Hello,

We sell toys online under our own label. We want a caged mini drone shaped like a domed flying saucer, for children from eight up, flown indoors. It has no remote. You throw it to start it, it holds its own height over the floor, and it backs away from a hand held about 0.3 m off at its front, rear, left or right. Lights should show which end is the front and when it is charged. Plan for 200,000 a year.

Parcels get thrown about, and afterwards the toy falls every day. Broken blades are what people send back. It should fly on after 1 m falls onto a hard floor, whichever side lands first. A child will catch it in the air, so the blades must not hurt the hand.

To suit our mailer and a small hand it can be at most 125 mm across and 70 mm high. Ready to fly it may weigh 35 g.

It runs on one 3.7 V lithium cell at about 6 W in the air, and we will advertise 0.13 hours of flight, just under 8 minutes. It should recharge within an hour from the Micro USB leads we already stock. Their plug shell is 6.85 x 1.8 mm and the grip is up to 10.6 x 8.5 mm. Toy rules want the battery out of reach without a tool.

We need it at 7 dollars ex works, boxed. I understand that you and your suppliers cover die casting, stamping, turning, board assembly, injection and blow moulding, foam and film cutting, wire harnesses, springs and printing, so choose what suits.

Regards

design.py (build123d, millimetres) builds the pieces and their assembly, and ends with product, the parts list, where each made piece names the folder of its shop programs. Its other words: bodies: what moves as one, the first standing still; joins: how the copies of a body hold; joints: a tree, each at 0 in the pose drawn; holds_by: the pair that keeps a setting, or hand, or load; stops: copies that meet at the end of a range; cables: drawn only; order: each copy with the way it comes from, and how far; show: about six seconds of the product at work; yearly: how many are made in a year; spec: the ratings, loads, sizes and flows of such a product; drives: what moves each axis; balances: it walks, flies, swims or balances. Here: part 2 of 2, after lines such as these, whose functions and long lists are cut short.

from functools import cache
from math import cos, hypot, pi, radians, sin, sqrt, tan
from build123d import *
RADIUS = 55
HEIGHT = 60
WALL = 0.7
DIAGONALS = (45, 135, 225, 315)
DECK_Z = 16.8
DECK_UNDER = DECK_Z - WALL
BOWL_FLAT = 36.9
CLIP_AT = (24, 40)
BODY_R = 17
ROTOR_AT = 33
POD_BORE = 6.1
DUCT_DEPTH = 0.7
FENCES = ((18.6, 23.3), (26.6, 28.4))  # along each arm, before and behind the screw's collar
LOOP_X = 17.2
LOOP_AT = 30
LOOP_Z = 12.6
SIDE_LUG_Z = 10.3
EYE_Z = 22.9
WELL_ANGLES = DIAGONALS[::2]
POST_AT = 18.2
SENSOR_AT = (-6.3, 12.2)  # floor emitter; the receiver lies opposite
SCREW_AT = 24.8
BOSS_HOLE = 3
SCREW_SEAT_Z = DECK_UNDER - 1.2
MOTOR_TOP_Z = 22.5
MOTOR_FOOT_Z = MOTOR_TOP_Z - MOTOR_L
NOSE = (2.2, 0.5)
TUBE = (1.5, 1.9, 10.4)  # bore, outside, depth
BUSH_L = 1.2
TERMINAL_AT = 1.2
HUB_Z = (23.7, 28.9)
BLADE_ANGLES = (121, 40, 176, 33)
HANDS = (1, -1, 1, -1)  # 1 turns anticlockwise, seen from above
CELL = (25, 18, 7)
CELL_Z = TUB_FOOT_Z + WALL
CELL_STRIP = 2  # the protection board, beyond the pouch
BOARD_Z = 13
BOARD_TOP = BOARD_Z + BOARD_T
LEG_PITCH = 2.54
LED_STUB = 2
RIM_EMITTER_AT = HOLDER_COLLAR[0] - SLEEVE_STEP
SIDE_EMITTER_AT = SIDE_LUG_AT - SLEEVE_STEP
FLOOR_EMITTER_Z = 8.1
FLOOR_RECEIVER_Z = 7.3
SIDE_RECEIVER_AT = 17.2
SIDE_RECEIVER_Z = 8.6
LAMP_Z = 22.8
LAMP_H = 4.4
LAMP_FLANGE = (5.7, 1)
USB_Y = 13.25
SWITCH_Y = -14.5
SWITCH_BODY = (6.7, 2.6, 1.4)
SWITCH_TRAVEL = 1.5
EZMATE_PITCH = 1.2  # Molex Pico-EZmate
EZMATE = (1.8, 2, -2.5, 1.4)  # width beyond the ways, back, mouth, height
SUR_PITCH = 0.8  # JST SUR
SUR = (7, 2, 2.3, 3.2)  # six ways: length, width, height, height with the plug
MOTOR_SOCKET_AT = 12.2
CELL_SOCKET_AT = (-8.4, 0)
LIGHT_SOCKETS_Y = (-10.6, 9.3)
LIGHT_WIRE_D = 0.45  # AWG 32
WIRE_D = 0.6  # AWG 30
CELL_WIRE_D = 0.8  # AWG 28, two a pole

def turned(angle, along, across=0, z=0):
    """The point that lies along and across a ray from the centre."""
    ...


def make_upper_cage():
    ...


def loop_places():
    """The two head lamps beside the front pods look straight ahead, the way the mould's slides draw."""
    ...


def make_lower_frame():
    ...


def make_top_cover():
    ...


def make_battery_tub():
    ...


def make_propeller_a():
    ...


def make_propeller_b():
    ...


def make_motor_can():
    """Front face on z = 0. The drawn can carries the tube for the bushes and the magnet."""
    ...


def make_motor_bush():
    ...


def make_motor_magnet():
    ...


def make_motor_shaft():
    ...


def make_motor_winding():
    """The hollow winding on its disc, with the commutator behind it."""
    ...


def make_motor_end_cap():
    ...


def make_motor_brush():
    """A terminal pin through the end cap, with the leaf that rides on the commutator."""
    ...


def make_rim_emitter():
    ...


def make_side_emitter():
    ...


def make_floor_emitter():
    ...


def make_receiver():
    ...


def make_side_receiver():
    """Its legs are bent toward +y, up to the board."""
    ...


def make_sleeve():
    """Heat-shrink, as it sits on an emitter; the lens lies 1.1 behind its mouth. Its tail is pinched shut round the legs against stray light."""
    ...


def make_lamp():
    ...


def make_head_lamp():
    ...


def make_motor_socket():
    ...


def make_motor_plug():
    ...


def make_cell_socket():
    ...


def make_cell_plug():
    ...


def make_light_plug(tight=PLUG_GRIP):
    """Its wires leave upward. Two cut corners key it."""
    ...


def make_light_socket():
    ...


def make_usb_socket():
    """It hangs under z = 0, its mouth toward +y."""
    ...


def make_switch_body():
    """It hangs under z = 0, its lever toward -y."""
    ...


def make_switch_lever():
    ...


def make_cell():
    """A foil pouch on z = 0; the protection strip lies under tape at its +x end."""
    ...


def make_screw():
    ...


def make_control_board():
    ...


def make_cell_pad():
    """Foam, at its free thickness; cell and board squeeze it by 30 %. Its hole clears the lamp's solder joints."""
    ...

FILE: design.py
if __name__ == "__main__":
    motors = [Rot(0, 0, a) * Pos(ROTOR_AT, 0, MOTOR_TOP_Z) for a in DIAGONALS]
    hubs = [Pos(*turned(a, ROTOR_AT, 0, HUB_Z[0])) * Rot(0, 0, blade) for a, blade in zip(DIAGONALS, BLADE_ANGLES)]
    rim_eyes = [Rot(0, 0, a) * Pos(RIM_EMITTER_AT, 0, EYE_Z) * Plane.YZ.location for a in (270, 90)]
    side_eyes = [Rot(0, 0, a) * Pos(SIDE_EMITTER_AT, 0, SIDE_LUG_Z) * Plane.YZ.location for a in (0, 180)]
    floor_eye = Pos(*SENSOR_AT, FLOOR_EMITTER_Z) * Rot(180, 0, 0)
    head_lamps = [place * Pos(LOOP_AT - LAMP_FLANGE[1], 0, LOOP_Z) * Rot(0, 90, 0) for place in loop_places()]
    motor_plugs = [Pos(*turned(a, MOTOR_SOCKET_AT, 0, BOARD_TOP)) * Rot(0, 0, a - 90) for a in DIAGONALS]
    cell_plug = Pos(*CELL_SOCKET_AT, BOARD_TOP) * Rot(0, 0, 90)
    light_plugs = [Pos(0, y, BOARD_TOP) for y in LIGHT_SOCKETS_Y]
    can, bush, magnet, shaft, winding = make_motor_can(), make_motor_bush(), make_motor_magnet(), make_motor_shaft(), make_motor_winding()
    end_cap, brush, emitter, sleeve, screw = make_motor_end_cap(), make_motor_brush(), make_rim_emitter(), make_sleeve(), make_screw()
    assembly = Compound(children=[
        Location() * make_lower_frame(),  # Lower frame-1
        Location() * make_upper_cage(),  # Upper cage-1
        Location() * make_top_cover(),  # Top cover-1
        Location() * make_battery_tub(),  # Battery tub-1
        *[place * make_propeller_a() for place in hubs[1::2]],  # Propeller A
        *[place * make_propeller_b() for place in hubs[::2]],  # Propeller B
        *[place * can for place in motors],  # Motor can
        *[place * Pos(0, 0, z) * bush for place in motors for z in (NOSE[1] - BUSH_L, -TUBE[2])],  # Motor bush
        *[place * magnet for place in motors],  # Motor magnet
        *[place * shaft for place in motors],  # Motor shaft
        *[place * winding for place in motors],  # Motor winding
        *[place * end_cap for place in motors],  # Motor end cap
        *[place * Rot(0, 0, a) * brush for place in motors for a in (0, 180)],  # Motor brush
        Pos(0, 0, BOARD_Z) * make_control_board(),  # Control board-1
        Pos(0, 0, LAMP_Z) * make_lamp(),  # Lamp-1
        *[place * make_head_lamp() for place in head_lamps],  # Head lamp
        *[place * make_motor_socket() for place in motor_plugs],  # Motor socket
        *[place * make_motor_plug() for place in motor_plugs],  # Motor plug
        cell_plug * make_cell_socket(),  # Cell socket-1
        cell_plug * make_cell_plug(),  # Cell plug-1
        *[place * make_light_socket() for place in light_plugs],  # Light socket
        *[place * make_light_plug() for place in light_plugs],  # Light plug
        Pos(0, USB_Y, BOARD_Z) * make_usb_socket(),  # USB socket-1
        Pos(0, SWITCH_Y, BOARD_Z) * make_switch_body(),  # Switch body-1
        Pos(-SWITCH_TRAVEL / 2, SWITCH_Y, BOARD_Z) * make_switch_lever(),  # Switch lever-1
        *[place * emitter for place in rim_eyes],  # Rim emitter
        floor_eye * make_floor_emitter(),  # Floor emitter-1
        *[place * make_side_emitter() for place in side_eyes],  # Side emitter
        *[place * sleeve for place in (*rim_eyes, floor_eye, *side_eyes)],  # Sleeve
        Pos(-SENSOR_AT[0], -SENSOR_AT[1], FLOOR_RECEIVER_Z) * Rot(180, 0, 0) * make_receiver(),  # Receiver-1
        *[Rot(0, 0, a) * Pos(SIDE_RECEIVER_AT, 0, SIDE_RECEIVER_Z) * Plane.YZ.location * make_side_receiver() for a in WELL_ANGLES],  # Side receiver
        Pos(0, 0, CELL_Z) * Rot(0, 0, 180) * make_cell(),  # Cell-1
        Pos(0, 0, CELL_Z + CELL[2]) * make_cell_pad(),  # Cell pad-1
        *[Pos(*turned(a, SCREW_AT, 0, SCREW_SEAT_Z)) * Rot(180, 0, 0) * screw for a in DIAGONALS],  # Screw
    ])


# ---------------------------------------------------------------- product

MOTOR = "brushed coreless drone motor 0615, shaft 0.8 x 5, 3.7 V 0.8 A, 50000 rpm unloaded"
SWITCH = "slide switch MSK-12C02, SPDT, surface mount, 6.7 x 2.6, side lever 2.5, 12 V 50 mA"
EMITTER = "infrared LED 3 mm, 940 nm, 1.3 V 20 mA"
RECEIVER = "infrared receiver module 38 kHz, 3 mm round lens, 3 V"
BLACK = "#0c0c0d plastic"
ROTORS = (1, 2, 3, 4)
PROPELLERS = ("Propeller B-1", "Propeller A-1", "Propeller B-2", "Propeller A-2")
EYES = ("Rim emitter-1", "Rim emitter-2", "Floor emitter-1", "Side emitter-1", "Side emitter-2")
PLUGS = [(f"{kind} plug-{n}", f"{kind} socket-{n}") for kind, count in (("Motor", 4), ("Light", 2), ("Cell", 1)) for n in range(1, count + 1)]
LOADED_RPM = 32500
STALL_AMPS = 2.2
START_DUTY = 0.5
CELL_AMPS = 11
VOLTS = 3.7


def lead(d, colour, angle, way):
    """A wire through rows of a place and a direction, each given along and across the ray at that angle, and upward."""
    return {"d": d, "finish": f"{colour} plastic", "through": [["frame", turned(angle, *row[:3]), turned(angle, *(v / hypot(*row[3:]) for v in row[3:]))] for row in way]}


def motor_lead(angle, side, colour):
    """Out of the end cap, up the pod's duct, between collar and fences, over the socket and back into the plug; the loop is its slack."""
    duct, past = ROTOR_AT - POD_BORE / 2 - DUCT_DEPTH + WIRE_D / 2, (BOSS_HOLE + WIRE_D) / 2 + WALL
    pair, pin, mouth, low, bend = WIRE_D / 2 + 0.03, EZMATE_PITCH / 2, MOTOR_SOCKET_AT + EZMATE[2] + 0.3, BOARD_TOP + 1, 3 * WIRE_D
    way = [(ROTOR_AT, TERMINAL_AT, MOTOR_FOOT_Z + 0.2, 0, 0, -1), ((ROTOR_AT + duct) / 2, 0.7, MOTOR_FOOT_Z - 1.58, -1, -0.25, 0), (duct, pair, MOTOR_FOOT_Z + 0.2, 0, 0, 1), (duct, pair, DECK_Z - 0.7, 0, 0, 1),
           (duct - 1.8, 0.8, DECK_Z + 1.3, -1, 0.5, 0), (SCREW_AT + past * cos(pi / 4), past * sin(pi / 4), DECK_Z + 1.1, -1, 1, -0.1), (SCREW_AT, past, DECK_Z + 0.9, -1, 0, -0.1),
           (FENCES[0][1], 2.1, DECK_Z + 0.7, -1, -0.5, 0), (POST_AT, 1.2, DECK_Z + 0.7, -1, -0.1, 0.05), (mouth, pin, low + 2 * bend, -1, 0, 0), (mouth - bend, pin, low + bend, 0, 0, -1), (mouth, pin, low, 1, 0, 0)]
    return lead(WIRE_D, colour, angle, [(r, side * across, z, dr, side * da, dz) for r, across, z, dr, da, dz in way])


def light_lead(angle, way, socket, pin, colour):
    """From an emitter or head lamp along way, then in an arch under the cover to a pin of the front (0) or rear (1) plug."""
    cable = lead(LIGHT_WIRE_D, colour, angle, way)
    cable["through"].append(["frame", [round((pin - 3.5) * SUR_PITCH, 2), LIGHT_SOCKETS_Y[socket], BOARD_TOP + SUR[3]], [0, 0, -1]])
    return cable


def rim_way(side):
    """Down into the spoke's channel, through its clips and under the cover's skirt."""
    lie, clip = DECK_Z + LIGHT_WIRE_D / 2 + 0.05, side * LIGHT_WIRE_D / 2
    return [(RIM_EMITTER_AT - LED_STUB, side * LEG_PITCH / 2, EYE_Z, -1, 0, 0), (43.2, side * 0.6, DECK_Z + 3.4, -0.8, 0, -1), (CLIP_AT[1], clip, lie + 0.3, -1, 0, -0.15), (BOWL_FLAT - 1, clip, lie, -1, 0, 0),
            (CLIP_AT[0], clip, lie, -1, 0, 0), (BODY_R - 1, clip, lie, -1, 0, 0), (12.6, side * 0.4, DECK_Z + 2.1, -1, 0, 0.2)]


def side_way(side, hand):
    """Up the spoke's rear edge, under the skirt, and along it to the rear, over the motor's leads."""
    rise, lie = SIDE_EMITTER_AT - LED_STUB, DECK_Z + 0.45
    way = [(rise, side * LEG_PITCH / 2, SIDE_LUG_Z, -1, 0, 0), (rise - 1.5, 0.4 + side * 1.15, SIDE_LUG_Z + 1.6, 0, 0.4, 1), (BODY_R + 1.2, 2.7 + side * 0.3, DECK_UNDER - 0.5, 0, 0, 1), (BODY_R - 0.4, 2.65 + side * 0.3, lie, -1, 0, 0.05),
           (12, 4 + side * 0.3, DECK_Z + 2.6, -1, 0.7, 0.3), (5, 8 + side * 0.3, DECK_Z + 3.4 + side * 0.2, -1, 0.4, 0)]
    return [(x, hand * y, z, dx, hand * dy, dz) for x, y, z, dx, dy, dz in way]


def head_way(side, hand):
    """Up from the lamp's legs, beside the arm and under the skirt."""
    start, lie = LOOP_AT - LAMP_FLANGE[1] - LED_STUB, DECK_Z + 0.45
    way = [(start, LOOP_X - side * LEG_PITCH / 2, LOOP_Z, -1, 0, 0), (22, 12 - side * 0.6, DECK_Z - 1.6, -1, -1.3, 0.8), (17.3, 7.05 - side * 0.3, lie, -1, -0.45, 0), (14.8, 6 - side * 0.3, lie, -1, -0.4, 0.1),
           (12.1, 4.2 - side * 0.4, DECK_Z + 2.4, -1, -1, 0.4)]
    return [(x, hand * y, z, dx, hand * dy, dz) for x, y, z, dx, dy, dz in way]


def cell_lead(pin, colour):
    """Up through the board's notch, over the socket and back into the plug: 23 mm, so that the plug stands clear while board and frame go on."""
    y, end, mouth, low, bend = (pin - 2.5) * EZMATE_PITCH, -(CELL[0] + CELL_STRIP) / 2 + 0.9, CELL_SOCKET_AT[0] - EZMATE[2] - 0.3, BOARD_TOP + 1, 3 * CELL_WIRE_D
    way = [(end, y, CELL_Z + 4.4, 0, 0, 1), (end, y, low + bend, 0, 0, 1), (end + bend, y, low + 2 * bend, 1, 0, 0), (mouth, y, low + 2 * bend, 1, 0, 0), (mouth + bend, y, low + bend, 0, 0, -1), (mouth, y, low, -1, 0, 0)]
    return lead(CELL_WIRE_D, colour, 0, way)


product = {
    "name": "Caged hand-controlled UFO drone",
    "yearly": 200000,
    "pieces": {
        "Lower frame": {"folder": "lower_frame", "material": "PP", "finish": BLACK},
        "Upper cage": {"folder": "upper_cage", "material": "PP", "finish": BLACK},
        "Top cover": {"folder": "top_cover", "material": "PP", "finish": BLACK},
        "Battery tub": {"folder": "battery_tub", "material": "PP", "finish": BLACK},
        "Propeller A": {"folder": "propeller_a", "material": "PP", "finish": BLACK},
        "Propeller B": {"folder": "propeller_b", "material": "PP", "finish": BLACK},
        "Control board": {"folder": "control_board", "material": "FR4", "finish": "green plastic"},
        "Cell pad": {"folder": "cell_pad", "material": "foam", "finish": "dark grey foam"},
        "Motor can": {"bought": MOTOR, "material": "steel, nickel plated", "finish": "nickel", "grams": 0.68},
        "Motor bush": {"bought": MOTOR, "material": "sintered bronze", "finish": "bronze", "grams": 0.01},
        "Motor magnet": {"bought": MOTOR, "material": "neodymium magnet", "finish": "dark steel", "grams": 0.76},
        "Motor shaft": {"bought": MOTOR, "material": "stainless steel", "finish": "steel", "grams": 0.07},
        "Motor winding": {"bought": MOTOR, "material": "copper", "finish": "copper", "grams": 0.3},
        "Motor end cap": {"bought": MOTOR, "material": "PBT-GF30", "finish": "white plastic", "grams": 0.05},
        "Motor brush": {"bought": MOTOR, "material": "phosphor bronze", "finish": "brass", "grams": 0.005},
        "Lamp": {"bought": "red and green LED 4.8 mm, straw hat, milky lens, common cathode, 2.2 V 10 mA", "material": "epoxy", "finish": "#9a9a9a plastic", "grams": 0.15},
        "Head lamp": {"bought": "red LED 4.8 mm, straw hat, clear lens, 2 V 10 mA, legs cropped", "material": "epoxy", "finish": "clear", "grams": 0.11},
        "Motor socket": {"bought": "Molex Pico-EZmate header 78171-0002, 2 ways, 2.5 A", "material": "LCP", "finish": "beige plastic", "grams": 0.03},
        "Motor plug": {"bought": "Molex Pico-EZmate plug 78172-0002, 2 ways, 2.5 A", "material": "LCP", "finish": "black plastic", "grams": 0.02},
        "Cell socket": {"bought": "Molex Pico-EZmate header 78171-0004, 4 ways, 2 A a way", "material": "LCP", "finish": "beige plastic", "grams": 0.05},
        "Cell plug": {"bought": "Molex Pico-EZmate plug 78172-0004, 4 ways, 2 A a way", "material": "LCP", "finish": "black plastic", "grams": 0.04},
        "Light socket": {"bought": "JST SUR header BM06B-SURS-TF, 6 ways, 0.5 A", "material": "PA9T", "finish": "beige plastic", "grams": 0.04},
        "Light plug": {"bought": "JST SUR plug 06SUR-32S, 6 ways, 0.5 A", "material": "PA9T", "finish": "white plastic", "grams": 0.02},
        "USB socket": {"bought": "Micro USB B socket, 5 V 1.8 A, through-hole shell legs", "material": "stainless steel", "finish": "steel", "grams": 0.2},
        "Switch body": {"bought": SWITCH, "material": "steel", "finish": "nickel", "grams": 0.08},
        "Switch lever": {"bought": SWITCH, "material": "acetal (POM)", "finish": "black plastic", "grams": 0.01},
        "Rim emitter": {"bought": EMITTER + ", legs cropped", "material": "epoxy", "finish": "#26262e plastic", "grams": 0.07},
        "Side emitter": {"bought": EMITTER + ", legs cropped", "material": "epoxy", "finish": "#26262e plastic", "grams": 0.07},
        "Floor emitter": {"bought": EMITTER, "material": "epoxy", "finish": "#26262e plastic", "grams": 0.08},
        "Sleeve": {"bought": "heat-shrink sleeve 4.8 x 7, black", "material": "polyolefin", "finish": "black rubber", "grams": 0.03},
        "Receiver": {"bought": RECEIVER, "material": "epoxy", "finish": "black plastic", "grams": 0.1},
        "Side receiver": {"bought": RECEIVER + ", legs bent", "material": "epoxy", "finish": "black plastic", "grams": 0.1},
        # The cell's thermistor acts on its own protection board, so that only plus and minus leave it
        "Cell": {"bought": f"lithium polymer pouch cell 701825, 7 x 18 x 27, {VOLTS} V, 220 mAh, 25 C, 50 C burst, 2 C charge, with protection board ({CELL_AMPS} A) and thermistor cut-off", "material": "foil pouch, lithium polymer", "finish": "silver foil", "grams": 6.2},
        "Screw": {"bought": "TAPPING 1.4x5"},
    },
    "bodies": {"frame": ["Lower frame-1"], "switch": ["Switch lever-1"], **{f"rotor {n}": [f"Motor shaft-{n}", f"Motor winding-{n}", prop] for n, prop in zip(ROTORS, PROPELLERS)}},
    "joins": [
        ["Upper cage-1", "Lower frame-1", "snap"],
        *[[f"Motor can-{n}", "Lower frame-1", "press"] for n in ROTORS],  # on crush ribs, between the pod's ledge and the cover's cap
        *[[prop, f"Motor shaft-{n}", "press"] for n, prop in zip(ROTORS, PROPELLERS)],
        *[[f"Sleeve-{n}", led, "press"] for n, led in enumerate(EYES, 1)],  # shrunk on with hot air
        *[[part, "Lower frame-1", "press"] for part in ("Sleeve-1", "Sleeve-2", "Sleeve-4", "Sleeve-5", "Head lamp-1", "Head lamp-2")],
        *[[part, "Control board-1", "solder"] for part in ("Lamp-1", "USB socket-1", "Switch body-1", "Floor emitter-1", "Receiver-1", "Side receiver-1", "Side receiver-2")],
        *[join for plug, socket in PLUGS for join in ([socket, "Control board-1", "solder"], [plug, socket, "press"])],
        ["Cell pad-1", "Cell-1", "glue"],  # the foam is self-adhesive
    ],
    "joints": [
        *[{"name": f"rotor {n}", "type": "hinge", "on": "frame", "moves": f"rotor {n}", "at": turned(a, ROTOR_AT, 0, MOTOR_TOP_Z), "axis": [0, 0, hand]} for n, a, hand in zip(ROTORS, DIAGONALS, HANDS)],
        # Off at 0. The bought switch's own detent keeps both settings.
        {"name": "switch", "type": "slide", "on": "frame", "moves": "switch", "at": [0, SWITCH_Y, BOARD_Z - SWITCH_BODY[2] / 2], "axis": [1, 0, 0], "range": [0, SWITCH_TRAVEL], "holds_by": ["Switch lever-1", "Switch body-1"]},
    ],
    "stops": [{"joint": "switch", "at": at, "between": ["Switch lever-1", "Switch body-1"]} for at in (0, SWITCH_TRAVEL)],
    # Direct drive, 0.69 mN m an ampere, 2.2 A stalled. At 3.7 V a rotor takes 0.78 A and lifts 12 g in free air, at 3.2 V 9.7 g; in hover it turns at 26500 rpm.
    "drives": [{"joint": f"rotor {n}", "by": [f"Motor can-{n}", f"Motor shaft-{n}"], "rated": 0.0005, "peak": 0.0015, "speed": LOADED_RPM * 6} for n in ROTORS],
    "balances": True,
    # Rails: VBAT, from the cell by two red and two black leads and the plug J1: 3.7 V, 3.2 A at full thrust. Four blocked motors ask 8.8 A for 0.1 s at most, under the cell's 11 A.
    #   VM, from VBAT through Q5: 3.7 V, 1.7 A in hover. The slide switch turns Q5 on; switching off, or 5 V on the socket, cuts all four drives and the controller.
    #   +3V0, from VBAT through the regulator U3, which VM wakes: 3 V, 60 mA. VUSB, from the socket: 5 V, 0.3 A, to the charger U4, which lights the lamp red until the cell is full.
    # Motors 1 to 4: low-side drivers Q1 to Q4 (5.7 A each) on the timer outputs of U1, by a pair of leads along each arm to the plugs J3 to J6; white and red are plus.
    #   U1 reads each motor's current on a shunt of its own, starts them at half duty, and stops all four when one has taken over 1.3 A for 0.1 s.
    # Front emitter and both head lamps: outputs of U1, by the front plug J7. Rear, left and right emitters: by the rear plug J8.
    # Floor emitter, lamp, switch, socket, the inertial chip U2 and the receivers are soldered to the board. One receiver looks down, one to front and left, one to rear and right.
    "cables": [
        *[motor_lead(a, side, colour) for a, hand in zip(DIAGONALS, HANDS) for side, colour in ((1, "white" if hand > 0 else "red"), (-1, "black" if hand > 0 else "blue"))],
        *[light_lead(a, way, socket, pin, "dark grey" if pin % 2 else "black") for socket, ways in enumerate((
            [(270, way) for way in (head_way(-1, -1), head_way(1, -1), rim_way(-1), rim_way(1), head_way(1, 1), head_way(-1, 1))],
            [(180, side_way(-1, -1)), (180, side_way(1, -1)), (90, rim_way(1)), (90, rim_way(-1)), (0, side_way(1, 1)), (0, side_way(-1, 1))],
        )) for pin, (a, way) in enumerate(ways, 1)],
        *[cell_lead(pin, colour) for pin, colour in enumerate(("black", "red", "red", "black"), 1)],
    ],
    "order": [
        {"put": ["Battery tub-1"]},
        {"put": ["Cell-1"], "from": [0, 0, 1], "travel": 15},
        {"put": ["Cell pad-1"], "from": [0, 0, 1], "travel": 10},
        {"group": "board", "steps": [
            {"put": ["Control board-1"]},
            {"put": ["USB socket-1"], "from": [0, 0, -1], "travel": 5},
            {"put": ["Switch body-1", "Switch lever-1"], "from": [0, 0, -1], "travel": 5},
            {"put": [socket for _, socket in PLUGS], "from": [0, 0, 1], "travel": 5},
            {"put": ["Floor emitter-1", "Receiver-1", "Side receiver-1", "Side receiver-2"], "from": [0, 0, -1], "travel": 8},
            {"put": ["Sleeve-3"], "from": [0, 0, -1], "travel": 10},
            {"put": ["Lamp-1"], "from": [0, 0, 1], "travel": 8},
        ]},
        {"put": ["@board"], "from": [0, 0, 1], "travel": 20},
        {"group": "frame", "steps": [
            {"put": ["Lower frame-1"]},
            *[{"put": [f"Motor {part}-{n}" for part in ("can", "magnet", "shaft", "winding", "end cap")] + [f"Motor {part}-{k}" for part in ("bush", "brush") for k in (2 * n - 1, 2 * n)], "from": [0, 0, 1], "travel": 25} for n in ROTORS],
            *[step for n, angle, out, aside in ((1, 270, 8, 15), (2, 90, 8, 15), (4, 0, 6, -15), (5, 180, 6, -15)) for step in (
                {"group": f"eye {n}", "steps": [{"put": [EYES[n - 1]]}, {"put": [f"Sleeve-{n}"], "from": turned(angle, 1), "travel": 10}]},
                {"put": [f"@eye {n}"], "path": [turned(angle, -out), [0, 0, aside]]},
            )],
            {"put": ["Head lamp-1", "Head lamp-2"], "path": [[0, LAMP_H - LAMP_FLANGE[1] + 0.1, 0], [0, 0, -15]]},
        ]},
        {"put": ["@frame"], "from": [0, 0, 1], "travel": 30},
        # Every lead comes with its plug, which is pressed down through the deck's opening; the cell's last, with the switch off
        {"put": [plug for plug, _ in PLUGS[:-1]], "from": [0, 0, 1], "travel": 10},
        {"put": ["Cell plug-1"], "from": [0, 0, 1], "travel": 10},
        {"put": ["Top cover-1"], "from": [0, 0, 1], "travel": 20},
        {"put": [f"Screw-{n}" for n in ROTORS], "from": [0, 0, -1], "travel": 20},
        {"put": list(PROPELLERS), "from": [0, 0, 1], "travel": 12},
        {"put": ["Upper cage-1"], "from": [0, 0, 1], "travel": 15},
    ],
    "show": [
        {"move": {"switch": SWITCH_TRAVEL}, "seconds": 0.6},
        {"light": True, "seconds": 0.6},
        {"move": {f"rotor {n}": 720 for n in ROTORS}, "seconds": 1.4},
        {"move": {f"rotor {n}": 3600 for n in ROTORS}, "seconds": 2, "steady": True},
        {"move": {f"rotor {n}": turn for n, turn in zip(ROTORS, (5400, 5400, 6480, 6480))}, "seconds": 1.6, "steady": True},  # the front pair speeds up: it backs away from a hand
    ],
    "spec": {"size": [2 * RADIUS, 2 * RADIUS, HEIGHT], "grams": 27, "volts": VOLTS, "watts": 6, "run_hours": 0.13},
}
